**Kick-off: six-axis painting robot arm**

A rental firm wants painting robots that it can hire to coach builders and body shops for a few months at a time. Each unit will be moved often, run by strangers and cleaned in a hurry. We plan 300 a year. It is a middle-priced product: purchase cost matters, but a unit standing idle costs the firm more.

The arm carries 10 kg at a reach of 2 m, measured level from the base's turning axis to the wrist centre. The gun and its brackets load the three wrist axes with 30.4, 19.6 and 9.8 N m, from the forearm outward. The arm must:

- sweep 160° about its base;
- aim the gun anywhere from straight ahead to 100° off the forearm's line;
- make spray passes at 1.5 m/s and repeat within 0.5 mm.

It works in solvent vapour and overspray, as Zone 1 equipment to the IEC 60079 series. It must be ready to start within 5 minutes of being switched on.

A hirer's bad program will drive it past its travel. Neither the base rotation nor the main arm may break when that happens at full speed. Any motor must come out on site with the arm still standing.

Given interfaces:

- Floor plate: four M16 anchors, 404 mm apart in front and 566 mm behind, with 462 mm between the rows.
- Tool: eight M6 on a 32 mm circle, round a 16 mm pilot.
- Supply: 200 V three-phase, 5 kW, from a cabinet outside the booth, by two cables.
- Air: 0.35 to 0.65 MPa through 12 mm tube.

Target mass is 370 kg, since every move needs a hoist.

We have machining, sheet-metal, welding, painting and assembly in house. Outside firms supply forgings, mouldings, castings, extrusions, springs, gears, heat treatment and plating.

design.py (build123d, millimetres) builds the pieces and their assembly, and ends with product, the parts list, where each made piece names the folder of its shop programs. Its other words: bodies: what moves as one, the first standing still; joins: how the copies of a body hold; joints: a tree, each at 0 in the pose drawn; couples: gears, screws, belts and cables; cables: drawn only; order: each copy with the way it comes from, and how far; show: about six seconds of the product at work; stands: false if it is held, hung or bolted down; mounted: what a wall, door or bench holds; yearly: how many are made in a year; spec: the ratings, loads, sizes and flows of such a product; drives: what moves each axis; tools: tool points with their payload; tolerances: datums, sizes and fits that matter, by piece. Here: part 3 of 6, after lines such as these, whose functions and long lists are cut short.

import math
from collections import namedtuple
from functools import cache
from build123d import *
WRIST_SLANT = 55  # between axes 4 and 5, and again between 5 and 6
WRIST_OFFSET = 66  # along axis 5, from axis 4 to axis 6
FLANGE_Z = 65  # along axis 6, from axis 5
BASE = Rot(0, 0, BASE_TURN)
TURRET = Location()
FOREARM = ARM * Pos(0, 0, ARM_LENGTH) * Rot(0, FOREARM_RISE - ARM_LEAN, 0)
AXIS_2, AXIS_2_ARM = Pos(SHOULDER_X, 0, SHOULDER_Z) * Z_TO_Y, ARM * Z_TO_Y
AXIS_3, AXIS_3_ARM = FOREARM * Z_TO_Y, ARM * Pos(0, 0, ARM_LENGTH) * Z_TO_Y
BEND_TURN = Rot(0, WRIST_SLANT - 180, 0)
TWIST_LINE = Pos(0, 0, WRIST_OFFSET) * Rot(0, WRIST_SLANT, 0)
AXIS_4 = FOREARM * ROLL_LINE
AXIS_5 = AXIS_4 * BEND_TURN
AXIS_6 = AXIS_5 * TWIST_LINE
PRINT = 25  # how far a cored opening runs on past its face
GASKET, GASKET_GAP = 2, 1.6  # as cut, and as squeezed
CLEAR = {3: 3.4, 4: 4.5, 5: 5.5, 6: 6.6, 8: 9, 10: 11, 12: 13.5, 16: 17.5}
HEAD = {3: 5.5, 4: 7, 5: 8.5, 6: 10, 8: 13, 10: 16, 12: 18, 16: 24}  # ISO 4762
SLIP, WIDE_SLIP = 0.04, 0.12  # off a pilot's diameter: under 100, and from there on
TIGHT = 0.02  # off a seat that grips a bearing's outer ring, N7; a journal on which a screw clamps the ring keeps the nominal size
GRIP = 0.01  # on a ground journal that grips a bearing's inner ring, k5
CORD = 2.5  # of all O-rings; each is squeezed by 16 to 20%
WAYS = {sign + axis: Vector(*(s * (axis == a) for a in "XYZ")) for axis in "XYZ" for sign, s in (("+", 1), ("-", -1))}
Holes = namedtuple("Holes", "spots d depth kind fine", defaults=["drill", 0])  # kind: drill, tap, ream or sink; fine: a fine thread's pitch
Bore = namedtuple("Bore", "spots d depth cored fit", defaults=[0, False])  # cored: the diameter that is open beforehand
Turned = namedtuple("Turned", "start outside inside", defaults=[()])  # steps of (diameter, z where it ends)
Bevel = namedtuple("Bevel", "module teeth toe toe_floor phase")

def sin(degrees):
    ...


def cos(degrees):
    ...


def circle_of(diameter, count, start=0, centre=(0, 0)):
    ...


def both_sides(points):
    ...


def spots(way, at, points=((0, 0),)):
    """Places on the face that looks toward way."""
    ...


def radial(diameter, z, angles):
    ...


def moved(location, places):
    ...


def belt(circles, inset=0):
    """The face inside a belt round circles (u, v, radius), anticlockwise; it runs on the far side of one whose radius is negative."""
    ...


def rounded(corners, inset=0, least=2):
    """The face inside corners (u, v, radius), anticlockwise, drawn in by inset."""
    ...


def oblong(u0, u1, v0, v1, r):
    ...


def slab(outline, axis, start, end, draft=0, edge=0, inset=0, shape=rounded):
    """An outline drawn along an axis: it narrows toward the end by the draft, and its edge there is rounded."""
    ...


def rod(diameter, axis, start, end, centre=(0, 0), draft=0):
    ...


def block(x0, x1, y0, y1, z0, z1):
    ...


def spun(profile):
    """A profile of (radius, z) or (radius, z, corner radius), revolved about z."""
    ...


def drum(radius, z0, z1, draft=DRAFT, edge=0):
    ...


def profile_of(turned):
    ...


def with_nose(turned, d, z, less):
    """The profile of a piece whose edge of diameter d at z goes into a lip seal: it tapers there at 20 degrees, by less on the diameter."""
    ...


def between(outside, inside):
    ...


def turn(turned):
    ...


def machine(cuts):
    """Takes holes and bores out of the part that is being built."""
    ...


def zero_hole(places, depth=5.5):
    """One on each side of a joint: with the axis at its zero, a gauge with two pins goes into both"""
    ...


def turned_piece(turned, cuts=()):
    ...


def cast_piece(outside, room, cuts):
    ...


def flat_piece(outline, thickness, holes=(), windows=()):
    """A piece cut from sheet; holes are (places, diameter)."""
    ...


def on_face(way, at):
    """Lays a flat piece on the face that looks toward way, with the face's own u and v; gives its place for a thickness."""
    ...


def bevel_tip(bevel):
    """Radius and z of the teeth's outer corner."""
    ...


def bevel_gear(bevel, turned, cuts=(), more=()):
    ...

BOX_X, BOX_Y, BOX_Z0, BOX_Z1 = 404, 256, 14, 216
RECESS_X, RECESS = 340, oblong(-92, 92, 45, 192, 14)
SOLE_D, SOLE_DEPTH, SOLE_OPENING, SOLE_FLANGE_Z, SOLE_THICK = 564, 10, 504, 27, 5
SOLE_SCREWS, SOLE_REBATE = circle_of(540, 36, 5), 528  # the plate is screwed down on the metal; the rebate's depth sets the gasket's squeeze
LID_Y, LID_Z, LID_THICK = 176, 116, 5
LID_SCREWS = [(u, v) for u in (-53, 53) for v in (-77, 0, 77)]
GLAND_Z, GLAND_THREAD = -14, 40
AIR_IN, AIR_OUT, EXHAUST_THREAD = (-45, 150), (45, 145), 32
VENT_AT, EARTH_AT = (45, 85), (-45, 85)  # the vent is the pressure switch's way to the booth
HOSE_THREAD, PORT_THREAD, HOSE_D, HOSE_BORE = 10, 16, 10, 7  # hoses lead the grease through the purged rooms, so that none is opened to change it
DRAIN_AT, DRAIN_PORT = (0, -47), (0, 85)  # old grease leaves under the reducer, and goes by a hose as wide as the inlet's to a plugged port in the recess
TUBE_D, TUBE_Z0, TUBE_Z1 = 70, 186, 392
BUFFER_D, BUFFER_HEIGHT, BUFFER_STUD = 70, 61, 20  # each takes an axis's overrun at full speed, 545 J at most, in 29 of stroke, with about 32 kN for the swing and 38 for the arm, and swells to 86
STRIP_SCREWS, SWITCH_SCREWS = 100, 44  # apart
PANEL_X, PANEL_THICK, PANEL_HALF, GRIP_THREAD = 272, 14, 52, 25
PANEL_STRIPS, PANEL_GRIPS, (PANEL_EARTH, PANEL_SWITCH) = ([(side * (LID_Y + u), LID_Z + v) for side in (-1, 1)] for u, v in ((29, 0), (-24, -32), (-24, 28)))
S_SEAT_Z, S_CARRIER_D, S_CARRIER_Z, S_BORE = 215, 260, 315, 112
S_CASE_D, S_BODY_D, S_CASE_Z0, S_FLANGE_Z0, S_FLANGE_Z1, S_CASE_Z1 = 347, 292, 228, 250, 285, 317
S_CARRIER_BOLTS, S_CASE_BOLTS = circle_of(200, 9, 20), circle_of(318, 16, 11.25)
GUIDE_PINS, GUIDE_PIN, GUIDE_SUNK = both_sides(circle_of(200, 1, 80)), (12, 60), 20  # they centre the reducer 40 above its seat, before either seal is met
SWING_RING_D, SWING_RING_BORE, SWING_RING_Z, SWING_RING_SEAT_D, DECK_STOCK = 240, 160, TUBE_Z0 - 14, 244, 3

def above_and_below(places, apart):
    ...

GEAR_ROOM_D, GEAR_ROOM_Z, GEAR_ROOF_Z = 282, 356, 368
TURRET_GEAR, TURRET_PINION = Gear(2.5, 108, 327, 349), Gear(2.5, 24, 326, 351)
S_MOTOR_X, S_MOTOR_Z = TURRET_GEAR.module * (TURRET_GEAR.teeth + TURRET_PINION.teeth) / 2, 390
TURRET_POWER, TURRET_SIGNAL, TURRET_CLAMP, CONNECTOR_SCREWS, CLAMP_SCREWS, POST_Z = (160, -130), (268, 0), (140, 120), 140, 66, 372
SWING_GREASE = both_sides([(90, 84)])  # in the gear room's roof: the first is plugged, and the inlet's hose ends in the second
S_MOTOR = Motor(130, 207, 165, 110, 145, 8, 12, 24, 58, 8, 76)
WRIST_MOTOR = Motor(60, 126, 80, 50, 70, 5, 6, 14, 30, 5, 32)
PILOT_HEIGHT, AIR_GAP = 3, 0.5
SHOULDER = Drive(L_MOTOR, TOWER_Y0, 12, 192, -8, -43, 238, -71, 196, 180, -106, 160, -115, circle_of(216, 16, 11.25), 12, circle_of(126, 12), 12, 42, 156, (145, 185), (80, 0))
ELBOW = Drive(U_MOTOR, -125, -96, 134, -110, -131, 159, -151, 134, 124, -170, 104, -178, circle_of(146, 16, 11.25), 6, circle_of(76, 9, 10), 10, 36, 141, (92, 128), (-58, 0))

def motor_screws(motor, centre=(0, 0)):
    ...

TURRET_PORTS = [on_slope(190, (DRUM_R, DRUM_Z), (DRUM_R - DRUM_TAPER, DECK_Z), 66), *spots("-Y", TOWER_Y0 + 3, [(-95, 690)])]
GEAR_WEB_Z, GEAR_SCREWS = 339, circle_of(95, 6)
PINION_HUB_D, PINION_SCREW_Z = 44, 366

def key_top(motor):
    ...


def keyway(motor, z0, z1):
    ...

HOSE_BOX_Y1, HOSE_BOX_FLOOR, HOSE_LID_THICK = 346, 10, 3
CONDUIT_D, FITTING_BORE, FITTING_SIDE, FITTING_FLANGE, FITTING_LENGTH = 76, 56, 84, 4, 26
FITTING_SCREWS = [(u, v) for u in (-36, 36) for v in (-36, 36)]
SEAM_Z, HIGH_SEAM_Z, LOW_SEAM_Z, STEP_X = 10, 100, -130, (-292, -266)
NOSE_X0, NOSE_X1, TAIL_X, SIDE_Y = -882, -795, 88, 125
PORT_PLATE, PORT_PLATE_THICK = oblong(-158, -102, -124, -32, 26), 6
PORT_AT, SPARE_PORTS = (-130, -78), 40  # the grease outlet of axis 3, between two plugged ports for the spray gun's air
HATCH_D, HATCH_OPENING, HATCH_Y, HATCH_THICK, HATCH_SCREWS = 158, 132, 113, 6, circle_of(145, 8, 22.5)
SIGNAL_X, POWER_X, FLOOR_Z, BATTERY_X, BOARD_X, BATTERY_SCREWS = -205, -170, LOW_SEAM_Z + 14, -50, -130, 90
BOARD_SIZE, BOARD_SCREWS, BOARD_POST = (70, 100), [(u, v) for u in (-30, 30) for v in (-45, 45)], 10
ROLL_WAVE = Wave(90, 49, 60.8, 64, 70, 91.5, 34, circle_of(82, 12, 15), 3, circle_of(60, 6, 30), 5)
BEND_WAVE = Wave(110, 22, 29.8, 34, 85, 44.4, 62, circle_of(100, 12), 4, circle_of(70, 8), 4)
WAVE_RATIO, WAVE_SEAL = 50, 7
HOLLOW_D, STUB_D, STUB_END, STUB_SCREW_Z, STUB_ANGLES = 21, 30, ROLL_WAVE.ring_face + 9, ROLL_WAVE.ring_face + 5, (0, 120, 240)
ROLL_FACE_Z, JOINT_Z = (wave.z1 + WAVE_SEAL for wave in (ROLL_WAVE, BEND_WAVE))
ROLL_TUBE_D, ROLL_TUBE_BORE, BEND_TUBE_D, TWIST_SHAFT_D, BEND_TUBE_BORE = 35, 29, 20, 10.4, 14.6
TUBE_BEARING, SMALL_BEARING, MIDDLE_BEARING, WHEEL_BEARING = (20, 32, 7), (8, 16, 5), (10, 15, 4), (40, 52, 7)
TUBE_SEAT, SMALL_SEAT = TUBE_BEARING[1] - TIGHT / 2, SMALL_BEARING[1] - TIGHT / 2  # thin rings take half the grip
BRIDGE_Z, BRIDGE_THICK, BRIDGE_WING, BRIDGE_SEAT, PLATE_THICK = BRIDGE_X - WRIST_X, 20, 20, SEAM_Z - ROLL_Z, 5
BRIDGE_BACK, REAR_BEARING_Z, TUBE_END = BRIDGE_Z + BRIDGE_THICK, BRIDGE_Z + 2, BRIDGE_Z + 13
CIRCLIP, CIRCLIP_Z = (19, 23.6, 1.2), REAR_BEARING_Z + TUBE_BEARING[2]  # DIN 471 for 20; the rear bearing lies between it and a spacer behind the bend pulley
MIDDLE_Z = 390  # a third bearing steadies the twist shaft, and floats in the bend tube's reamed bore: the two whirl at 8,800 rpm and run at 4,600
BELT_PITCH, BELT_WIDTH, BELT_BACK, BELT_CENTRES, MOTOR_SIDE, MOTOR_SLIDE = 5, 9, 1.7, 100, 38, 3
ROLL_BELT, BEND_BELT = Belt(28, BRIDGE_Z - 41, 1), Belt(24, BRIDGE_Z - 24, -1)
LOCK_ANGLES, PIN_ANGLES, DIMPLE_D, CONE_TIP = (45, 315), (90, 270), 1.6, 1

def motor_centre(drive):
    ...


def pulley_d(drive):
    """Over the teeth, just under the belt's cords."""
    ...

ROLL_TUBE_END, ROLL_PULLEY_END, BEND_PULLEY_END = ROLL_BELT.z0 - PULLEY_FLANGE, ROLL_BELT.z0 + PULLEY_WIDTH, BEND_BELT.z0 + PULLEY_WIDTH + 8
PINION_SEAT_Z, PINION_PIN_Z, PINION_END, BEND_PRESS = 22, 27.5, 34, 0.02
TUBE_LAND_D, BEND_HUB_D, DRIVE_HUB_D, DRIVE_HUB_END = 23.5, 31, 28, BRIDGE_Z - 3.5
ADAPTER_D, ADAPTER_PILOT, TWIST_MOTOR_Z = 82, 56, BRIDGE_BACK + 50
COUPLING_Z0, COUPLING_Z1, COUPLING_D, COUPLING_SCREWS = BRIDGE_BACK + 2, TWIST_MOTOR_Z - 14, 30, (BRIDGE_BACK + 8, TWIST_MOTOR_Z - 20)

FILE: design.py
# ---------------------------------------------------------------- wrist
# All the mitre gears lie ahead of the reducers, so a fiftieth of their play reaches the tool: under 3 minutes of arc
# Each pair is lapped together after hardening, and kept as a set. The lapping takes off the cutter's steps, and is no part of the programs
SHIM = 0.5  # behind each gear or its bearing; the fitter chooses it from 0.2 to 0.8, by the mark of contact and a backlash of 0.1 to 0.2
BEND_BEVEL, TWIST_BEVEL = Bevel(2, 24, 35, 15, 0), Bevel(2, 12, 18, 6.5, 0)
SQUARE, SQUARE_END, BEVEL_BACK, LAND_D = 6, 7, 15, 10.5  # the small mitre gears sit on squares, bonded against play
BEARING_BACK = BEVEL_BACK + SMALL_BEARING[2]
BIG_TIP, SMALL_TIP = 2 * bevel_tip(BEND_BEVEL)[0], 2 * bevel_tip(TWIST_BEVEL)[0]
BIG_BACK, BEVEL_SHIM, PINION_SHIM, WHEEL_SHIM = 18, (8.1, 10.4, SHIM), (28, 31.8, SHIM), (48, 51.8, SHIM)
BEND_PINION_BLANK = Turned(BEND_BEVEL.toe_floor, [(BIG_TIP, BIG_BACK), (28, PINION_END - 1), (TUBE_LAND_D, PINION_END)],
                           [(SMALL_SEAT, BEARING_BACK), (14, PINION_SEAT_Z), (BEND_TUBE_D - BEND_PRESS, PINION_END)])
BEND_PINION_HOLES = [Holes(radial(28, PINION_PIN_Z, PIN_ANGLES), 3, 5, "ream")]
CARRIER_Z, WHEEL_CARRIER_Z = ROLL_WAVE.z0 - 5, BEND_WAVE.z0 - 3  # each one's flange is clamped under its reducer's
CARRIER = Turned(PINION_END, [(44, CARRIER_Z), (ROLL_WAVE.d - SLIP, ROLL_WAVE.z0)],
                 [(TUBE_SEAT, PINION_END + TUBE_BEARING[2] + SHIM), (PINION_SHIM[0], ROLL_WAVE.z0 - 2), (ROLL_WAVE.bore + 4, ROLL_WAVE.z0)])
CARRIER_HOLES = [Holes(spots("+Z", ROLL_WAVE.z0, ROLL_WAVE.screws), CLEAR[ROLL_WAVE.screw], ROLL_WAVE.z0 - CARRIER_Z + 1)]
# The bend wheel's hub is the input shaft of axis 5. The bearing that is bonded in the wheel carrier holds it both ways; the one at its end floats in the bend housing
WHEEL_BEARING_END, HUB_END = WHEEL_CARRIER_Z + WHEEL_BEARING[2], WRIST_OFFSET - BEVEL_BACK
BEND_GENERATOR_Z, BEND_GENERATOR_BORE, BEND_GENERATOR_SCREWS = 35, 24, circle_of(29, 4, 45)

WHEEL_CARRIER = Turned(WHEEL_CARRIER_Z, [(BEND_WAVE.d - 0.5, BEND_WAVE.z0), (BEND_WAVE.bore - SLIP, BEND_WAVE.z0 + 3.5), (BEND_WAVE.bore - 2, WHEEL_BEARING_END + 4)],
                       [(WHEEL_BEARING[1] + SLIP, WHEEL_BEARING_END + SHIM), (WHEEL_SHIM[0], WHEEL_BEARING_END + 4)])
WHEEL_CARRIER_HOLES = [Holes(spots("-Z", WHEEL_CARRIER_Z, BEND_WAVE.screws), CLEAR[BEND_WAVE.screw], BEND_WAVE.z0 - WHEEL_CARRIER_Z + 1)]
WHEEL_LAND_D, WHEEL_STEP_Z = 43.5, BEND_GENERATOR_Z - 0.4  # the step stops short, so that the wave generator clamps the sleeve and the bearing
WHEEL_SLEEVE = Turned(WHEEL_BEARING_END, [(WHEEL_LAND_D, BEND_GENERATOR_Z)], [(WHEEL_BEARING[0], BEND_GENERATOR_Z)])
BEND_WHEEL_TEETH = BEND_BEVEL._replace(phase=180 / BEND_BEVEL.teeth)
BEND_WHEEL_BLANK = Turned(BEND_BEVEL.toe_floor, [(BIG_TIP, BIG_BACK), (WHEEL_LAND_D, WHEEL_CARRIER_Z), (WHEEL_BEARING[0] + GRIP, WHEEL_BEARING_END), (WHEEL_BEARING[0] - 0.2, WHEEL_STEP_Z),
                                                 (BEND_GENERATOR_BORE - SLIP / 2, HUB_END - TUBE_BEARING[2]), (TUBE_BEARING[0] + GRIP, HUB_END)],
                          [(SMALL_SEAT, BEARING_BACK), (14, WRIST_OFFSET - BEARING_BACK), (SMALL_SEAT, HUB_END)])
BEND_WHEEL_HOLES = [Holes(spots("-Z", BEND_BEVEL.toe_floor, BEND_GENERATOR_SCREWS), CLEAR[3], WHEEL_STEP_Z - BEND_BEVEL.toe_floor + 0.5)]
TWIST_BEVEL_BLANK = Turned(TWIST_BEVEL.toe_floor, [(SMALL_TIP, 10), (15, BEVEL_BACK - SHIM - 1), (LAND_D, BEVEL_BACK - SHIM)], [(SQUARE, BEVEL_BACK - SHIM)])
SQUARE_BROACH, BROACH_CORNER = SQUARE + 0.08, 0.5  # 8.18 across its corners, for the shafts' 8
SQUARE_HOLE = oblong(-SQUARE_BROACH / 2, SQUARE_BROACH / 2, -SQUARE_BROACH / 2, SQUARE_BROACH / 2, BROACH_CORNER)
END_TAP = [Holes(spots("-Z", SQUARE_END), 3, 8, "tap")]
TAIL_BEARING_Z, TWIST_SHAFT_END, SHAFT_FLAT = TUBE_END - SMALL_BEARING[2], COUPLING_Z0 + 12, 3.5
TWIST_SHAFT = Turned(SQUARE_END, [(8, BEARING_BACK), (TWIST_SHAFT_D, MIDDLE_Z), (MIDDLE_BEARING[0] + GRIP, MIDDLE_Z + MIDDLE_BEARING[2] + 2),
                                  (MIDDLE_BEARING[0] - 0.1, TAIL_BEARING_Z), (8, TUBE_END + 1), (8 - SLIP, TWIST_SHAFT_END)])
IDLER_SHAFT = Turned(SQUARE_END, [(8, BEARING_BACK), (LAND_D, WRIST_OFFSET - BEARING_BACK), (8, WRIST_OFFSET - SQUARE_END)])
IDLER_HOLES = END_TAP + [Holes(spots("+Z", WRIST_OFFSET - SQUARE_END), 3, 8, "tap")]
# Axis 6 has a flat strain wave reducer of size 20 with a crossed roller bearing, whose output is the tool flange; the collar behind it holds its input shaft
COLLAR_Z, COLLAR_D, COLLAR_PILOT, COLLAR_SCREWS, BOSS_D = 33, 88, 39, circle_of(79, 6, 30), 46
TWIST_UNIT_Z, TWIST_UNIT_PILOT, GENERATOR_Z, GENERATOR_SCREWS = 42, 60, 38, circle_of(24, 4, 45)
INPUT_BEARING, INPUT_BEARING_Z = (10, 19, 5), 25
INPUT_SHAFT = Turned(SQUARE_END, [(8, BEARING_BACK), (10, INPUT_BEARING_Z + INPUT_BEARING[2]), (12.5, GENERATOR_Z - 3), (31, GENERATOR_Z), (12 - SLIP, GENERATOR_Z + 2)])
INPUT_SHAFT_HOLES = END_TAP + [Holes(spots("+Z", GENERATOR_Z, GENERATOR_SCREWS), CLEAR[3], 3.5)]
COLLAR = Turned(BEVEL_BACK, [(24, INPUT_BEARING_Z + 2), (COLLAR_PILOT - SLIP, COLLAR_Z), (COLLAR_D, TWIST_UNIT_Z)],
                [(SMALL_SEAT, BEARING_BACK), (14, INPUT_BEARING_Z), (INPUT_BEARING[1] - TIGHT / 2, INPUT_BEARING_Z + INPUT_BEARING[2] + 1), (34, GENERATOR_Z - 2.5), (TWIST_UNIT_PILOT, TWIST_UNIT_Z)])
COLLAR_HOLES = [Holes(spots("+Z", TWIST_UNIT_Z, COLLAR_SCREWS), CLEAR[4], TWIST_UNIT_Z - COLLAR_Z + 1)]


def flats(z0, z1):
    """What is milled off a shaft's end to leave its square."""
    return block(-5, 5, -5, 5, z0, z1) - block(-SQUARE / 2, SQUARE / 2, -SQUARE / 2, SQUARE / 2, z0, z1)


def flatted_shaft(turned, holes, milled):
    with BuildPart() as piece:
        add(turn(turned))
        add(milled, mode=Mode.SUBTRACT)
        machine(holes)
    return piece.part


FRONT_SQUARE, REAR_SQUARE = (SQUARE_END, BEVEL_BACK + 0.5), (WRIST_OFFSET - BEVEL_BACK - 0.5, WRIST_OFFSET - SQUARE_END)


def make_twist_shaft():
    return flatted_shaft(TWIST_SHAFT, END_TAP, [flats(*FRONT_SQUARE), block(-5, 5, SHAFT_FLAT, 5, COUPLING_Z0, TWIST_SHAFT_END)])


def make_idler_shaft():
    return flatted_shaft(IDLER_SHAFT, IDLER_HOLES, [flats(*FRONT_SQUARE), flats(*REAR_SQUARE)])


def make_twist_input_shaft():
    return flatted_shaft(INPUT_SHAFT, INPUT_SHAFT_HOLES, [flats(*FRONT_SQUARE)])


def make_bend_pinion():
    return bevel_gear(BEND_BEVEL, BEND_PINION_BLANK, BEND_PINION_HOLES)


def make_pinion_carrier():
    return turned_piece(CARRIER, CARRIER_HOLES)


def make_wheel_carrier():
    return turned_piece(WHEEL_CARRIER, WHEEL_CARRIER_HOLES)


def make_wheel_sleeve():
    return turned_piece(WHEEL_SLEEVE)


def make_bend_wheel():
    return bevel_gear(BEND_WHEEL_TEETH, BEND_WHEEL_BLANK, BEND_WHEEL_HOLES)


def make_twist_bevel_gear():
    return bevel_gear(TWIST_BEVEL, TWIST_BEVEL_BLANK, more=[slab(SQUARE_HOLE, "Z", 0, BEVEL_BACK + 1, shape=lambda o, i: rounded(o, i, 0.5))])


def make_collar():
    return turned_piece(COLLAR, COLLAR_HOLES)


ON_AXIS_4 = BEND_TURN.inverse()  # the roll housing is drawn on axis 5
ROLL_BEND_Z, ROLL_FACE_R, JOINT_R, ROLL_BULGE, WRIST_WALL = 58, 56, 62, 1.5, 5
WRIST_GREASE, WRIST_GREASE_Y = (0, -4), 60.5  # inlet and vent, one on each side


def roll_housing_body(inset=0):
    """An elbow through circles that fan out from the line where its two faces meet."""
    hinge = (JOINT_Z + ROLL_BEND_Z * cos(WRIST_SLANT)) / sin(WRIST_SLANT)
    far = math.sqrt(hinge ** 2 + ROLL_BEND_Z ** 2 - JOINT_Z ** 2)
    sections = []
    for k in range(7):
        share, bulge = k / 6, ROLL_BULGE * sin(30 * k)
        place = ON_AXIS_4 * Pos(-hinge, 0, ROLL_BEND_Z) * Rot(0, WRIST_SLANT * share, 0) * Pos(hinge + (far - hinge) * share + bulge, 0)
        sections.append(place * Wire.make_circle(ROLL_FACE_R + (JOINT_R - ROLL_FACE_R) * share + 0.7 * bulge - inset))
    return Solid.make_loft(sections)


@cache
def roll_housing_outside():
    with BuildPart() as body:
        add([roll_housing_body(), ON_AXIS_4 * rod(2 * ROLL_FACE_R, "Z", ROLL_BEND_Z, ROLL_FACE_Z)])
    return body.part


@cache
def roll_housing_room():
    with BuildPart() as room:
        add(roll_housing_body(WRIST_WALL))
        add([rod(200, "Z", WHEEL_CARRIER_Z - 12, JOINT_Z + 10), ON_AXIS_4 * rod(200, "Z", CARRIER_Z - 12, 80)], mode=Mode.SUBTRACT)
        add([rod(13, "Y", side * 51, side * 70, WRIST_GREASE) for side in (1, -1)], mode=Mode.SUBTRACT)
        add([rod(70, "Z", 4, JOINT_Z), rod(BEND_WAVE.d - 6, "Z", WHEEL_CARRIER_Z + 3, JOINT_Z + PRINT)])
        add([ON_AXIS_4 * rod(56, "Z", 0, ROLL_FACE_Z), ON_AXIS_4 * rod(ROLL_WAVE.d - 6, "Z", CARRIER_Z + 3, ROLL_FACE_Z + PRINT)])
    return room.part


ROLL_HOUSING_JOINT = [Bore(spots("+Z", JOINT_Z), BEND_WAVE.d, JOINT_Z - WHEEL_CARRIER_Z, 66, True)]
ROLL_HOUSING_BACK = [Bore(moved(ON_AXIS_4, spots("+Z", ROLL_FACE_Z)), ROLL_WAVE.d, ROLL_FACE_Z - CARRIER_Z, 52, True)]
WRIST_PORTS = spots("+Y", WRIST_GREASE_Y, [WRIST_GREASE]) + spots("-Y", -WRIST_GREASE_Y, [WRIST_GREASE])
ROLL_HOUSING_HOLES = [Holes(spots("+Z", WHEEL_CARRIER_Z, BEND_WAVE.screws), BEND_WAVE.screw, 8.5, "tap"), Holes(moved(ON_AXIS_4, spots("+Z", CARRIER_Z, ROLL_WAVE.screws)), ROLL_WAVE.screw, 9, "tap"),
                      Holes(WRIST_PORTS, 6, 15, "tap"), zero_hole(moved(ON_AXIS_4, radial(2 * ROLL_FACE_R, ROLL_FACE_Z - 7, [0]))), zero_hole(radial(2 * JOINT_R, JOINT_Z - 7, [180]), 4)]


def make_roll_housing():
    return cast_piece(roll_housing_outside(), roll_housing_room(), ROLL_HOUSING_JOINT + ROLL_HOUSING_BACK + ROLL_HOUSING_HOLES)


BEND_FLANGE_Z, BEND_FLANGE_R, BEND_BALL_R = JOINT_Z + 0.5, 59, 48
BEND_SEAT_Z, BEND_TOP_Z, BEND_CORE_D, COLLAR_CORE_D = BEND_WAVE.ring_face + 14, WRIST_OFFSET + 50, TUBE_BEARING[1] - 6, COLLAR_PILOT - 3
BEND_BLEND = [(20, BEND_FLANGE_Z + 1, 0.5), (57.5, BEND_FLANGE_Z + 1, 0.5), (57.5, BEND_FLANGE_Z + 3.5, 0.5), (47.5, BEND_FLANGE_Z + 5.5, 10), (42, BEND_FLANGE_Z + 18, 0.5), (20, BEND_FLANGE_Z + 18, 0.5)]
WELL_RELIEF, WELL_RELIEF_DEPTH = (-1, 39), 25  # takes the feather edge off the mouths of the two side screw wells
BEVEL_WAY_D, BEVEL_WAY_DEPTH = 28, 6  # bored in line with the bearing's seat, for the idler's upper gear to pass
BEND_PORT_SINK = 7.5  # the grease outlet has a spot face
BEND_PORT = spots("+Z", BEND_TOP_Z - BEND_PORT_SINK, [(-14, 0)])


@cache
def bend_housing_outside():
    with BuildPart() as body:
        add(TWIST_LINE * drum(44.5, COLLAR_Z, -BEND_BALL_R, -3, 44))
        add(rod(200, "Z", -50, BEND_FLANGE_Z + 2), mode=Mode.SUBTRACT)
        add([drum(BEND_FLANGE_R, BEND_FLANGE_Z, BEND_FLANGE_Z + 4, 10, 2), spun(BEND_BLEND)])
    return body.part


@cache
def bend_housing_room():
    with BuildPart() as room:
        add(TWIST_LINE * drum(COLLAR_CORE_D / 2, COLLAR_Z + PRINT, -18.5, 0, 17))
        add(rod(BEND_CORE_D, "Z", BEND_FLANGE_Z - PRINT, WRIST_OFFSET))
    return room.part


BEND_HOUSING_JOINT = [Bore(spots("-Z", BEND_FLANGE_Z), BEND_WAVE.ring_d, BEND_WAVE.ring_face - BEND_FLANGE_Z, BEND_CORE_D, True),
                      Bore(spots("-Z", BEND_WAVE.ring_face), TUBE_BEARING[1], HUB_END + 1 - BEND_WAVE.ring_face, BEND_CORE_D, True),
                      Bore(spots("-Z", HUB_END + 1), BEVEL_WAY_D, BEVEL_WAY_DEPTH, BEND_CORE_D)]
BEND_HOUSING_FRONT = [Bore(moved(TWIST_LINE, spots("+Z", COLLAR_Z)), COLLAR_PILOT, 7, COLLAR_CORE_D, True)]
BEND_HOUSING_WELLS = [Bore(spots("+Z", BEND_TOP_Z, BEND_WAVE.ring_screws), 8, BEND_TOP_Z - BEND_SEAT_Z),  # three lie under the collar; the others are filled flush before the top coat
                      Bore(spots("+Z", BEND_TOP_Z, both_sides([WELL_RELIEF])), 8, WELL_RELIEF_DEPTH),
                      Bore([port.offset(BEND_PORT_SINK) for port in BEND_PORT], 8, BEND_PORT_SINK)]
BEND_HOUSING_HOLES = [Holes(moved(TWIST_LINE, spots("+Z", COLLAR_Z, COLLAR_SCREWS)), 4, 12, "tap"), Holes(spots("-Z", BEND_WAVE.ring_face, BEND_WAVE.ring_screws), CLEAR[BEND_WAVE.ring_screw], 15),
                      Holes(BEND_PORT, 5, 34), Holes(BEND_PORT, 6, 10.5, "tap"), zero_hole(radial(99, BEND_SEAT_Z - 4, [180]))]


def make_bend_housing():
    return cast_piece(bend_housing_outside(), bend_housing_room(), BEND_HOUSING_JOINT + BEND_HOUSING_FRONT + BEND_HOUSING_WELLS + BEND_HOUSING_HOLES)


# ---------------------------------------------------------------- circuit board for the encoders' battery
BOARD_THICK, BOARD_CORNER, BOARD_PLUGS = 1.6, 3, 26


def make_battery_board():
    return flat_piece(rounded(oblong(-BOARD_SIZE[0] / 2, BOARD_SIZE[0] / 2, -BOARD_SIZE[1] / 2, BOARD_SIZE[1] / 2, BOARD_CORNER)), BOARD_THICK, [(BOARD_SCREWS, 3.2)])


# ---------------------------------------------------------------- bought: motors, reducers, bearings and seals
def motor_key(motor, z0, z1):
    return block(0, key_top(motor), -motor.key / 2, motor.key / 2, z0, z1)


def stator(motor):
    """Frame, brake, encoder cap and two plugs; the shaft points along +z."""
    half, cap, plug = motor.side / 2, 0.2 * motor.length, 0.2 * motor.side
    with BuildPart() as piece:
        with BuildSketch():
            Rectangle(motor.side, motor.side)
            Circle(motor.corner / 2 - 1, mode=Mode.INTERSECT)
        extrude(amount=-motor.flange)
        add(turn(Turned(-motor.length, [(0.8 * motor.side, cap - motor.length), (motor.side - 1, -1), (motor.pilot - SLIP, PILOT_HEIGHT)])))
        add([rod(plug, "Y", 0, half + 14, (0, z)) for z in motor_plugs(motor)])
        add([rod(motor.rotor + 2 * AIR_GAP, "Z", cap - motor.length, -motor.flange - 4), rod(motor.shaft + 0.2, "Z", 8 - motor.length, PILOT_HEIGHT)], mode=Mode.SUBTRACT)
        machine([Holes(spots("+Z", 0, motor_screws(motor)), CLEAR[motor.screw], motor.flange)])
    return piece.part


def motor_plugs(motor):
    """Where the power and brake plug, and the encoder plug, stand along the frame."""
    return -0.62 * motor.length, -0.89 * motor.length


def rotor(motor):
    with BuildPart() as piece:
        add(turn(Turned(8.1 - motor.length, [(motor.shaft, 0.1 - 0.8 * motor.length), (motor.rotor, -motor.flange - 4.1), (motor.shaft - 0.01, motor.shaft_length)])))
        add(motor_key(motor, PILOT_HEIGHT + 6, motor.shaft_length - 3))
        machine(shaft_taps(motor))
    return piece.part


def shaft_taps(motor):
    return [Holes(spots("+Z", motor.shaft_length), motor.key, 2.5 * motor.key, "tap")]


def keyed(turned, motor, z0, z1):
    """A reducer's input, bored and slotted for its motor's shaft."""
    with BuildPart() as piece:
        add(turn(turned))
        add(keyway(motor, z0, z1), mode=Mode.SUBTRACT)
    return piece.part


S_CARRIER_TAPS = [Holes(spots("-Z", S_SEAT_Z, S_CARRIER_BOLTS), 16, 30, "tap")]
S_INPUT_TAPS = [Holes(spots("+Z", TURRET_GEAR.z0, GEAR_SCREWS), 8, 16, "tap")]
# O-rings in the reducers' faces keep the grease in: bore, z of the face, and the way into the metal
S_CARRIER_RING, S_CASE_RING = (130, S_SEAT_Z, 1), (295, S_FLANGE_Z1, -1)


def grooved(profile, cuts, groove):
    bore, z, inward = groove
    r, floor = (bore + CORD) / 2, z + inward * 0.8 * CORD
    with BuildPart() as piece:
        add(between(*profile))
        add(spun([(r - 1.7, z), (r + 1.7, z), (r + 1.7, floor), (r - 1.7, floor)]), mode=Mode.SUBTRACT)
        machine(cuts)
    return piece.part


def in_groove(groove):
    bore, z, inward = groove
    return Pos(0, 0, z + inward * 0.4 * CORD) * o_ring(bore)


def swing_reducer_carrier():
    carrier, pins = Turned(S_SEAT_Z, [(S_CARRIER_D - WIDE_SLIP, S_CARRIER_Z)], [(S_BORE, S_CARRIER_Z)]), spots("-Z", S_SEAT_Z, GUIDE_PINS)
    return grooved(profile_of(carrier), [*S_CARRIER_TAPS, Holes(pins, GUIDE_PIN[0] + 0.5, GUIDE_PIN[1] - GUIDE_SUNK + 4), Holes(pins, 9, 10, "sink")], S_CARRIER_RING)


def swing_reducer_case():
    case = Turned(S_CASE_Z0, [(S_BODY_D, S_FLANGE_Z0), (S_CASE_D, S_FLANGE_Z1), (S_BODY_D - WIDE_SLIP, S_CASE_Z1)], [(S_CARRIER_D - 0.02, S_CARRIER_Z + 0.05), (S_BORE, S_CASE_Z1)])
    return grooved(with_nose(case, S_CASE_D, S_FLANGE_Z0, 11), [Holes(spots("-Z", S_FLANGE_Z0, S_CASE_BOLTS), CLEAR[12], S_FLANGE_Z1 - S_FLANGE_Z0 + 1)], S_CASE_RING)


def swing_reducer_input():
    return turned_piece(Turned(S_CASE_Z0, [(S_BORE - 0.1, TURRET_GEAR.z0), (80 - SLIP, TURRET_GEAR.z0 + 5)], [(TUBE_D + 4, TURRET_GEAR.z0 + 5)]), S_INPUT_TAPS)


INPUT_WEB = 14  # under the input gear's bolt


def output_ring(drive):
    return drive.o_rings[0], drive.output_y, 1


def case_ring(drive):
    return drive.o_rings[1], drive.spacer, -1


def output_taps(drive):
    return [Holes(spots("-Z", drive.output_y, drive.output_bolts), drive.output_bolt, 27, "tap")]


def reducer_case(drive):
    back = drive.cup_floor - 2
    case = Turned(drive.case_y, [(drive.body_d, drive.flange_y), (drive.flange_d, drive.spacer), (drive.back_d - SLIP, back)], [(drive.output_d + 0.06, back - 3), (drive.input_d + 4, back)])
    return grooved(profile_of(case), [Holes(spots("-Z", drive.flange_y, drive.bolts), CLEAR[drive.bolt], drive.spacer - drive.flange_y + 1)], case_ring(drive))


def reducer_output(drive):
    back = drive.cup_floor - 5.05
    return grooved(profile_of(Turned(drive.output_y, [(drive.output_d - SLIP, back)], [(drive.input_d + 0.1, back)])), output_taps(drive), output_ring(drive))


def shaft_end(drive):
    return drive.motor_y - drive.motor.shaft_length


def reducer_input(drive):
    end, floor = drive.motor_y - PILOT_HEIGHT - 2, shaft_end(drive)
    return keyed(Turned(drive.output_y + 6, [(drive.input_d, end)], [(15, floor - INPUT_WEB), (CLEAR[8], floor), (drive.motor.shaft, end)]), drive.motor, floor, end)


STUB_TAPS = [Holes(radial(STUB_D - SLIP, STUB_SCREW_Z, STUB_ANGLES), 3, 5, "tap")]
BEND_GENERATOR_TAPS = [Holes(spots("-Z", BEND_GENERATOR_Z, BEND_GENERATOR_SCREWS), 3, 7, "tap")]


def ring_taps(wave):
    return [Holes(spots("+Z", wave.ring_face, wave.ring_screws), wave.ring_screw, 2 * wave.ring_screw + 0.5, "tap")]


def wave_case(wave):
    case = Turned(wave.z0, [(wave.d - (SLIP if wave.d < 100 else WIDE_SLIP), wave.z1)], [(wave.bore, wave.z0 + 4), (wave.ring_d + 0.02, wave.z1)])
    return turned_piece(case, [Bore(spots("+Z", wave.z1, wave.screws), HEAD[wave.screw] + 0.5, wave.z1 - wave.seat), Holes(spots("-Z", wave.z0, wave.screws), CLEAR[wave.screw], wave.z1 - wave.z0)])


def wave_ring(wave):
    return turned_piece(Turned(wave.z0 + 4.05, [(wave.ring_d - SLIP, wave.ring_face)], [(wave.bore, wave.ring_face)]), ring_taps(wave))


def wave_seal(wave):
    return Pos(0, 0, wave.z1 + WAVE_SEAL) * FLIP * lip_seal(wave.ring_d, wave.d, WAVE_SEAL)


def roll_input():
    return turned_piece(Turned(ROLL_WAVE.z0, [(ROLL_WAVE.bore - 0.1, ROLL_WAVE.ring_face + 1), (STUB_D - SLIP, STUB_END)], [(HOLLOW_D, STUB_END)]), STUB_TAPS)


def bend_generator():
    end = BEND_GENERATOR_Z + 7
    return turned_piece(Turned(BEND_GENERATOR_Z, [(BEND_WAVE.bore - 0.1, end)], [(BEND_GENERATOR_BORE, end)]), BEND_GENERATOR_TAPS)


TWIST_RING_Z, TWIST_SEAT_Z, FLANGE_SEAL = 52, 47.5, (BOSS_D, 56, 4)
# tool flange: eight M6 on a circle of 32 round a pilot of 16 H7
TOOL_TAPS = [Holes(spots("+Z", FLANGE_Z + 0.5, circle_of(32, 8, 22.5)), 6, 9, "tap")]
GENERATOR_TAPS = [Holes(spots("-Z", GENERATOR_Z, GENERATOR_SCREWS), 3, 6, "tap")]


def twist_case():
    case = Turned(GENERATOR_Z - 2, [(TWIST_UNIT_PILOT - SLIP, TWIST_UNIT_Z), (COLLAR_D, TWIST_RING_Z), (70, FLANGE_Z)], [(BOSS_D + 0.06, FLANGE_Z - FLANGE_SEAL[2]), (FLANGE_SEAL[1], FLANGE_Z)])
    return turned_piece(case, [Bore(spots("+Z", TWIST_RING_Z, COLLAR_SCREWS), 7.5, TWIST_RING_Z - TWIST_SEAT_Z), Holes(spots("+Z", TWIST_RING_Z, COLLAR_SCREWS), CLEAR[4], 10.5),
                               zero_hole(spots("+Z", FLANGE_Z, [(31.5, 0)]))])


def twist_output():
    output = Turned(GENERATOR_Z, [(BOSS_D, FLANGE_Z + 0.5)], [(40.1, GENERATOR_Z + 10.05), (0, FLANGE_Z - 5.5), (16, FLANGE_Z + 0.5)])
    return turned_piece(output, [*TOOL_TAPS, zero_hole(spots("+Z", FLANGE_Z + 0.5, [(19.5, 0)]))])


def twist_generator():
    return turned_piece(Turned(GENERATOR_Z, [(40, GENERATOR_Z + 10)], [(12, GENERATOR_Z + 10)]), GENERATOR_TAPS)


COUPLING_TAPS = [Holes(radial(COUPLING_D, z, [angle]), 4, depth, "tap") for z, angle, depth in zip(COUPLING_SCREWS, (180, 0), (11.5, 6.5))]


def coupling():
    """Two hubs and the bellows between them; the motor's end has a keyway."""
    middle = TWIST_SHAFT_END + 1
    with BuildPart() as piece:
        add(turn(Turned(COUPLING_Z0, [(COUPLING_D, middle - 1), (COUPLING_D - 4, COUPLING_Z1 - 12), (COUPLING_D, COUPLING_Z1)], [(8, middle), (WRIST_MOTOR.shaft, COUPLING_Z1)])))
        add(keyway(WRIST_MOTOR, middle + 4, COUPLING_Z1), mode=Mode.SUBTRACT)
        machine(COUPLING_TAPS)
    return piece.part


def ring(bore, outside, width):
    with BuildPart() as piece:
        with BuildSketch():
            Circle(outside / 2)
            Circle(bore / 2, mode=Mode.SUBTRACT)
        extrude(amount=width)
    return piece.part


def inner_ring(bore, outside, width, share=0.32):
    return ring(bore, bore + share * (outside - bore), width)


def outer_ring(bore, outside, width, share=0.32):
    return ring(bore + share * (outside - bore) + 0.1, outside, width)


def circlip():
    """Without its eyes"""
    with BuildPart() as piece:
        add(ring(*CIRCLIP))
        add(block(0, CIRCLIP[1], -1.5, 1.5, 0, CIRCLIP[2]), mode=Mode.SUBTRACT)
    return piece.part


def wave_spring(bore, outside, height, strip=0.4, waves=3):
    """As fitted."""
    def rim(d, start):
        return Edge.make_spline([(d / 2 * cos(a), d / 2 * sin(a), (height - strip) * (1 + sin(waves * a)) / 2) for a in range(start, 361 - start, start)])
    with BuildPart() as piece:
        add(Solid.extrude(Face.make_surface_from_curves(rim(bore, 3), rim(outside, 3)), (0, 0, strip)))
    return piece.part


def lip_seal(bore, outside, width):
    """A shaft seal as fitted, with its lip pressed on the shaft."""
    r0, r1, wall = bore / 2 - 0.1, outside / 2, (outside - bore) / 6
    with BuildPart() as piece:
        add(spun([(r0 + wall / 2, 0), (r1, 0), (r1, width), (r1 - wall, width), (r1 - wall, width / 3), (r0 + wall, width / 3), (r0 + wall, 0.8 * width), (r0, 0.8 * width), (r0, 0.6 * width)]))
    return piece.part


def o_ring(bore):
    with BuildPart() as piece:
        Torus((bore + CORD) / 2, CORD / 2)
    return piece.part


def timing_belt(drive):
    """Its back, without the teeth"""
    wheels = [(*centre, pulley_d(drive) / 2 + BELT_BACK) for centre in ((0, 0), motor_centre(drive))]
    return flat_piece(belt(wheels), BELT_WIDTH, windows=[belt(wheels, BELT_BACK)])


# ---------------------------------------------------------------- bought: fittings and electrics
def hexagon(across, z0, z1):
    return Solid.extrude(Pos(0, 0, z0) * Face(Wire.make_polygon(circle_of(across / cos(30), 6))), (0, 0, z1 - z0))


GLAND_LENGTH, GLAND_NUT, SUPPLY_CABLE_D = 15, 7, 26


def cable_gland():
    with BuildPart() as piece:
        add(turn(Turned(-GLAND_LENGTH, [(GLAND_THREAD, 1), (46, 50), (40, 60)], [(SUPPLY_CABLE_D + 2, 60)])))
        add([hexagon(50, 0, 9), hexagon(50, 30, 48)])
        Hole(SUPPLY_CABLE_D / 2 + 1)
    return piece.part


def gland_nut():
    with BuildPart() as piece:
        add(hexagon(48, 0, GLAND_NUT))
        Hole(GLAND_THREAD / 2)
    return piece.part


GRIP_LENGTH, GRIP_HEIGHT, HARNESS_D = 12, 30, (18, 14)


def harness_grip():
    with BuildPart() as piece:
        add([turn(Turned(-GRIP_LENGTH, [(GRIP_THREAD, 1), (27, GRIP_HEIGHT)])), hexagon(30, 0, 6), hexagon(30, 14, 26)])
        Hole(HARNESS_D[0] / 2 + 0.2)
    return piece.part


AIR_TUBE_D, BRANCH_TUBE_D, VENT_TUBE_D, UNION_THREAD, UNION_LENGTH = 12, 6, 4, 16, 30
BRANCH_HALF, BRANCH_SPOUT, BRANCH_SPOUTS = 26, 22, (-8, 8)
ORIFICE, EXHAUST_BORE, EXHAUST_LENGTH = 2.8, 25, 50
HOSE_STUD, HOSE_END, PORT_STUD, PORT_LENGTH, PORT_HEAD = 7, 26, 12, 26, 4


def air_union(thread, tube, bore=None):
    """It takes a tube at each end."""
    with BuildPart() as piece:
        add([rod(thread - 2, "Z", -UNION_LENGTH, 0), rod(thread, "Z", -UNION_THREAD, 0), hexagon(thread + 6, 0, 9), rod(tube + 8, "Z", 9, 26)])
        add([rod(bore or 0.75 * tube, "Z", -UNION_LENGTH, 26), rod(tube, "Z", 8, 26), rod(tube + 0.2, "Z", -UNION_LENGTH, -UNION_THREAD)], mode=Mode.SUBTRACT)
    return piece.part


def exhaust_valve():
    """Its plate, spring, switch and sintered disc aren't drawn"""
    with BuildPart() as piece:
        add([turn(Turned(-UNION_THREAD, [(EXHAUST_THREAD, 12), (50, EXHAUST_LENGTH)])), hexagon(46, 0, 12)])
        Hole(EXHAUST_BORE / 2)
    return piece.part


def hose_end():
    with BuildPart() as piece:
        add([turn(Turned(-HOSE_STUD, [(HOSE_THREAD, 1), (HOSE_D + 1.8, HOSE_END)])), hexagon(12, 0, 7)])
        Hole(HOSE_BORE / 2)
    return piece.part


def grease_port():
    """The hose is pushed into its inner end, in which it turns; a plug closes its outer end."""
    with BuildPart() as piece:
        add([turn(Turned(-PORT_LENGTH, [(PORT_THREAD - 2, -PORT_STUD), (PORT_THREAD, 1)])), hexagon(19, 0, PORT_HEAD)])
        add([rod(HOSE_BORE, "Z", -PORT_LENGTH, 0), rod(10, "Z", PORT_HEAD - 13, PORT_HEAD)], mode=Mode.SUBTRACT)
    return piece.part


def air_branch():
    """It hangs in the purge tube."""
    with BuildPart() as piece:
        add([rod(20, "Z", -BRANCH_HALF, BRANCH_HALF), *(rod(12, "X", 0, BRANCH_SPOUT, (0, z)) for z in BRANCH_SPOUTS)])
        add([rod(AIR_TUBE_D + 0.1, "Z", -BRANCH_HALF, BRANCH_HALF), *(rod(BRANCH_TUBE_D + 0.1, "X", 0, BRANCH_SPOUT, (0, z)) for z in BRANCH_SPOUTS)], mode=Mode.SUBTRACT)
    return piece.part


AIR_WAY_R = 19  # in each conduit fitting: a ring of holes for the air tube and the returning air


def conduit_fitting():
    with BuildPart() as piece:
        with BuildSketch():
            RectangleRounded(FITTING_SIDE, FITTING_SIDE, 8)
        extrude(amount=FITTING_FLANGE)
        add(turn(Turned(1, [(CONDUIT_D + 4, FITTING_LENGTH - 10), (FITTING_SIDE, FITTING_LENGTH)])))
        machine([Holes(spots("-Z", 0), HARNESS_D[0] + 0.4, 11), Holes(spots("-Z", 0, circle_of(2 * AIR_WAY_R, 6)), AIR_TUBE_D + 0.4, 11)])
        machine([Bore(spots("+Z", FITTING_LENGTH), CONDUIT_D + 0.5, 16), Holes(spots("-Z", 0, FITTING_SCREWS), CLEAR[4], FITTING_FLANGE + 1)])
    return piece.part


def buffer():
    """A hollow barrel, with its screw in its floor."""
    r = BUFFER_D / 2
    with BuildPart() as piece:
        add([spun([(5, 0, 0.5), (r - 6, 0, 2), (r + 0.6, BUFFER_HEIGHT / 2, 30), (r - 6, BUFFER_HEIGHT, 2), (r - 22, BUFFER_HEIGHT, 2), (r - 14, BUFFER_HEIGHT / 2, 15), (r - 20, 8, 2), (5, 8, 0.5)]),
             rod(12, "Z", -BUFFER_STUD, 8), hexagon(18, 8, 16)])
    return piece.part


EAR = 6  # thickness of the lugs by which the small electric parts are screwed on


def with_ears(body, apart):
    with BuildPart() as piece:
        with BuildSketch():
            SlotCenterToCenter(apart, 16, rotation=90)
            with Locations((0, -apart / 2), (0, apart / 2)):
                Circle(CLEAR[5] / 2, mode=Mode.SUBTRACT)
        extrude(amount=EAR)
        add(body)
    return piece.part


SWITCH_HEIGHT, CLAMP_Z, CLAMP_Y = 56, 17, (11, -11)
BATTERY, BATTERY_HEIGHT = oblong(-14, 14, -28, 28, 6), 28
RAIL_WIDTH, RAIL_CROWN, RAIL_HEIGHT, RAIL_LENGTH = 35, 27, 7.5, 130  # top-hat rail, EN 60715
# Push-in terminals, as count, pitch, width, and height over the panel. 10 mm2 for the phases of axes 1 and 2, 4 mm2 for those of axis 3,
# and two decks of 1.5 mm2 for the wrist's phases, the brakes and the signals.
END_CLAMP = (1, 5.2, 46, 35)
TERMINALS = [END_CLAMP, (6, 10.2, 68, 50.5), (3, 6.2, 56, 36.5), (11, 3.5, 65.5, 42.5), END_CLAMP], [END_CLAMP, (20, 3.5, 65.5, 42.5), END_CLAMP]

def terminal_rail():
    half = RAIL_LENGTH / 2
    with BuildPart() as piece:
        add([block(-RAIL_CROWN / 2, RAIL_CROWN / 2, -half, half, 0, RAIL_HEIGHT), block(-RAIL_WIDTH / 2, RAIL_WIDTH / 2, -half, half, RAIL_HEIGHT - 1, RAIL_HEIGHT)])
        add(block(1 - RAIL_CROWN / 2, RAIL_CROWN / 2 - 1, -half, half, 1, RAIL_HEIGHT), mode=Mode.SUBTRACT)
        machine([Holes(spots("-Z", 0, above_and_below([(0, 0)], STRIP_SCREWS)), CLEAR[5], 2)])
    return piece.part


def side_by_side(widths):
    """The middles of things in a row about 0."""
    return [sum(widths[:k]) + (width - sum(widths)) / 2 for k, width in enumerate(widths)]


def terminal_places(kinds):
    return side_by_side([count * pitch for count, pitch, *_ in kinds])


def terminal_strip(kinds):
    """Its feet clip round the rail's edges."""
    with BuildPart() as piece:
        for y, (count, pitch, width, height) in zip(terminal_places(kinds), kinds):
            add(block(-width / 2, width / 2, y - count * pitch / 2, y + count * pitch / 2, RAIL_HEIGHT - 3, height))
            if count > 1:
                with Locations((0, y, height)), GridLocations(0, pitch, 1, count - 1):
                    Box(width, 0.4, 2, mode=Mode.SUBTRACT)
        add([block(-r, r, -RAIL_LENGTH, RAIL_LENGTH, z, RAIL_HEIGHT) for r, z in ((RAIL_WIDTH / 2, RAIL_HEIGHT - 1), (RAIL_WIDTH / 2 - 0.4, 0))], mode=Mode.SUBTRACT)
    return piece.part


# The plugs' widths, depth and height. A power plug is built of modules 14.7 x 34: one for three poles of 40 A or six of 16 A, two for twenty of 16 A.
Plugs = namedtuple("Plugs", "widths depth height")
TURRET_PLUGS = Plugs((48, 48), 42, 56), Plugs((38, 38, 22, 22), 28, 44)
FOREARM_PLUGS = Plugs((48, 18, 18, 18, 18), 42, 56), Plugs((36, 18, 16, 16, 16, 16), 28, 44)


def connector(plugs):
    """A frame of sockets with their plugs; each plug's rib stands at a place of its own, so that it fits no other socket."""
    half, end = plugs.depth / 2, sum(plugs.widths) / 2 + 2
    body = [block(-half - 4, half + 4, -end, end, 0, 22)]
    for k, (y, width) in enumerate(zip(side_by_side(plugs.widths), plugs.widths)):
        body += [slab(oblong(-half, half, y - width / 2 + 0.5, y + width / 2 - 0.5, 3), "Z", 20, plugs.height, 1), rod(3, "Z", 20, 30, (half, y - 4 + 1.5 * k))]
    return with_ears(body, CONNECTOR_SCREWS)


def harness_clamp():
    with BuildPart() as piece:
        add(with_ears(slab(oblong(-14, 14, -25, 25, 3), "Z", 0, 2 * CLAMP_Z), CLAMP_SCREWS))
        add([rod(d + 0.2, "X", -15, 15, (y, CLAMP_Z)) for d, y in zip(HARNESS_D, CLAMP_Y)], mode=Mode.SUBTRACT)
    return piece.part


def battery():
    with BuildPart() as piece:
        add(slab(BATTERY, "Z", 0, BATTERY_HEIGHT))
    return piece.part


def battery_holder():
    with BuildPart() as piece:
        add(with_ears(slab(BATTERY, "Z", 0, BATTERY_HEIGHT + 3, inset=-3), BATTERY_SCREWS))
        add([slab(BATTERY, "Z", 0, BATTERY_HEIGHT + 0.2, inset=-0.3), rod(8, "Z", 0, BATTERY_HEIGHT + 3)], mode=Mode.SUBTRACT)
    return piece.part


def pressure_switch():
    return with_ears(drum(16, 0, SWITCH_HEIGHT, 0, 3), SWITCH_SCREWS)


# ---------------------------------------------------------------- bought: screws and pins
@cache
def screw(standard, d, length):
    key = {3: 2.5, 4: 3, 5: 4, 6: 5, 8: 6, 10: 8, 12: 10, 16: 14}[d]
    heads = {"ISO4762": [(HEAD[d] / 2, 0), (HEAD[d] / 2, 0.9 * d), (HEAD[d] / 2 - 0.1 * d, d), (0, d)],
             "ISO7380": [(0.875 * d, 0), (0.875 * d, 0.08 * d), (0.7 * d, 0.36 * d), (0.36 * d, 0.55 * d), (0, 0.55 * d)],
             "ISO10642": [(1.12 * d, 0), (0, 0)], "ISO4026": [(0, 0)], "ISO4027": [(0, 0)]}[standard]
    point = (d - CONE_TIP) / 2 if standard == "ISO4027" else 0.6
    with BuildPart() as piece:
        add(spun([(0, -length), (d / 2 - point, -length), (d / 2, point - length), (d / 2, -0.62 * d if standard == "ISO10642" else 0), *heads]))
        add(hexagon(key if standard == "ISO4762" else 0.6 * key, heads[-1][1] - 0.5 * d, heads[-1][1]), mode=Mode.SUBTRACT)
    return piece.part


def dowel(d, length):
    return turned_piece(Turned(0, [(d, length)]))


# ---------------------------------------------------------------- where the small parts sit
FLIP, PLUGS_DOWN = Rot(180, 0, 0), Rot(0, 0, 180)
PINION_AT = TURRET * Pos(S_MOTOR_X, 0) * Rot(0, 0, 180 / TURRET_PINION.teeth)
S_MOTOR_AT = TURRET * Pos(S_MOTOR_X, 0, S_MOTOR_Z) * FLIP
L_MOTOR_AT, U_MOTOR_AT = AXIS_2 * PLUGS_DOWN * Pos(0, 0, SHOULDER.motor_y) * FLIP, AXIS_3 * PLUGS_DOWN * Pos(0, 0, ELBOW.motor_y) * FLIP
ROLL_DRIVE, BEND_DRIVE, TWIST_DRIVE = (AXIS_4 * Pos(*centre) * Rot(0, 0, -90) for centre in (motor_centre(ROLL_BELT), motor_centre(BEND_BELT), (0, 0)))  # plugs down
WRIST_MOTORS_AT = [drive * Pos(0, 0, z) * FLIP for drive, z in ((ROLL_DRIVE, BRIDGE_Z), (BEND_DRIVE, BRIDGE_Z), (TWIST_DRIVE, TWIST_MOTOR_Z))]
GLAND_LIDS = [BASE * Pos(0, y, LID_Z) for y in (-LID_Y, LID_Y)]
LID_FACE_X = BOX_X + GASKET_GAP + LID_THICK
SOLE_Z = SOLE_DEPTH - SOLE_THICK
HOSE_LID_Y, PORT_PLATE_Y = HOSE_BOX_Y1 + GASKET_GAP, SIDE_Y + GASKET_GAP
BOARD_Z = LOW_SEAM_Z - BOARD_POST
# the four small mitre gears, each turned so that its teeth meet its mate's gaps
HALF_TOOTH = Rot(0, 0, 180 / TWIST_BEVEL.teeth)
IDLER = AXIS_5 * HALF_TOOTH
IDLER_TOP = IDLER * Pos(0, 0, WRIST_OFFSET) * FLIP
TWIST_BEVELS = [AXIS_4, IDLER, IDLER_TOP, AXIS_6]
END_WASHER_Z = TWIST_BEVEL.toe_floor - 0.8
SMALL_BEARINGS = [frame * Pos(0, 0, z) for frame, z in ((AXIS_4, BEVEL_BACK), (AXIS_5, BEVEL_BACK), (AXIS_5, WRIST_OFFSET - BEARING_BACK), (AXIS_6, BEVEL_BACK), (AXIS_4, TAIL_BEARING_Z))]
TUBE_BEARINGS = [AXIS_4 * Pos(0, 0, z) for z in (PINION_END, ROLL_PULLEY_END - TUBE_BEARING[2], REAR_BEARING_Z)] + [AXIS_5 * Pos(0, 0, HUB_END - TUBE_BEARING[2])]


def at(frame, places):
    return [frame * place.location for place in places]


def gasket_on(way, face):
    """A gasket is drawn as cut, so it reaches as far into the one face as into the other."""
    return on_face(way, face - sum(WAYS[way]) * (GASKET - GASKET_GAP) / 2)(GASKET)


def fitting_screws(frame, fittings):
    return [place for f in fittings for place in at(frame * f.location, spots("+Z", FITTING_FLANGE, FITTING_SCREWS))]


def ear_screws(frame, apart):
    return at(frame, spots("+Z", EAR, [(0, -apart / 2), (0, apart / 2)]))


def set_screws(frame, tip, z, angles, length):
    """Places of set screws whose tips lie at a radius."""
    return at(frame, radial(2 * (tip + length), z, angles))


def on_panel(place):
    return BASE * Plane((PANEL_X, *place), x_dir=(0, 1, 0), z_dir=(1, 0, 0)).location


def motor_fixing(frame, motor):
    return at(frame, spots("-Z", -motor.flange, motor_screws(motor)))


BASE_STRIPS_AT, GRIPS_AT, SWITCH_AT = [on_panel(p) for p in PANEL_STRIPS], [on_panel(p) for p in PANEL_GRIPS], on_panel(PANEL_SWITCH)
EARTHS_AT = [*at(BASE, spots("+X", RECESS_X, [EARTH_AT])), on_panel(PANEL_EARTH)]
TURRET_CONNECTORS = [TURRET * Pos(*TURRET_POWER, POST_Z) * Rot(0, 0, 90), TURRET * Pos(*TURRET_SIGNAL, POST_Z)]
FOREARM_CONNECTORS = [FOREARM * Pos(POWER_X, 0, FLOOR_Z) * Rot(0, 0, 180), FOREARM * Pos(SIGNAL_X, 0, LOW_SEAM_Z) * FLIP]
CLAMP_AT = TURRET * Pos(*TURRET_CLAMP, POST_Z)
BRANCHES_AT = [TURRET * Pos(22, 0, 425), FOREARM * Plane((-292, 70, 54), x_dir=(0, 0, -1), z_dir=(-1, 0, 0)).location]
HOSE_ENDS_AT = [TURRET * Pos(*SWING_GREASE[1], GEAR_ROOF_Z), *(frame * Pos(*unit.grease, unit.motor_y) for frame, unit in ((AXIS_2, SHOULDER), (AXIS_3, ELBOW))),
                *at(BASE, spots("-Z", TUBE_Z0, [DRAIN_AT]))]
PORTS_AT = at(TURRET, TURRET_PORTS) + at(FOREARM, spots("+Y", PORT_PLATE_Y + PORT_PLATE_THICK, [PORT_AT])) + at(BASE, spots("+X", RECESS_X, [DRAIN_PORT]))
EXHAUST_AT, = at(BASE, spots("+X", RECESS_X, [AIR_OUT]))
HATCH_AT = AXIS_3 * Pos(0, 0, HATCH_Y + GASKET_GAP)
BATTERY_AT = FOREARM * Pos(BATTERY_X, 0, LOW_SEAM_Z) * FLIP
BOARD_AT = FOREARM * Pos(BOARD_X, 0, BOARD_Z) * FLIP
CAP, BUTTON, SUNK, GRUB, POINTED = "ISO4762", "ISO7380", "ISO10642", "ISO4026", "ISO4027"
Screws = namedtuple("Screws", "standard d length places")
# Cap screws are 12.9. Every screw, plug and nut goes in with thread lock, which also seals it.
SCREWS = {
    "Sole screw": Screws(BUTTON, 6, 14, at(BASE, spots("-Z", SOLE_Z, SOLE_SCREWS))),
    "Gland lid screw": Screws(CAP, 6, 16, [p for lid in GLAND_LIDS for p in at(lid, spots("+X", LID_FACE_X, LID_SCREWS))]),
    "Earth screw": Screws(CAP, 8, 14, [place * Pos(0, 0, 1.6) for place in EARTHS_AT]),
    "Terminal rail screw": Screws(BUTTON, 5, 12, [p for strip in BASE_STRIPS_AT for p in at(strip, spots("+Z", 1, above_and_below([(0, 0)], STRIP_SCREWS)))]),
    "Pressure switch screw": Screws(CAP, 5, 16, ear_screws(SWITCH_AT, SWITCH_SCREWS)),
    "Swing carrier bolt": Screws(CAP, 16, 70, at(BASE, spots("-Z", SWING_RING_Z, S_CARRIER_BOLTS))),
    "Swing case bolt": Screws(CAP, 12, 60, at(TURRET, spots("-Z", S_FLANGE_Z0, S_CASE_BOLTS))),
    "Turret gear screw": Screws(CAP, 8, 25, at(TURRET, spots("+Z", GEAR_WEB_Z, GEAR_SCREWS))),
    "Pinion set screw": Screws(GRUB, 6, 8, at(PINION_AT, radial(2 * (key_top(S_MOTOR) + 8), PINION_SCREW_Z, [0]))),
    "Swing motor screw": Screws(CAP, 8, 30, motor_fixing(S_MOTOR_AT, S_MOTOR)),
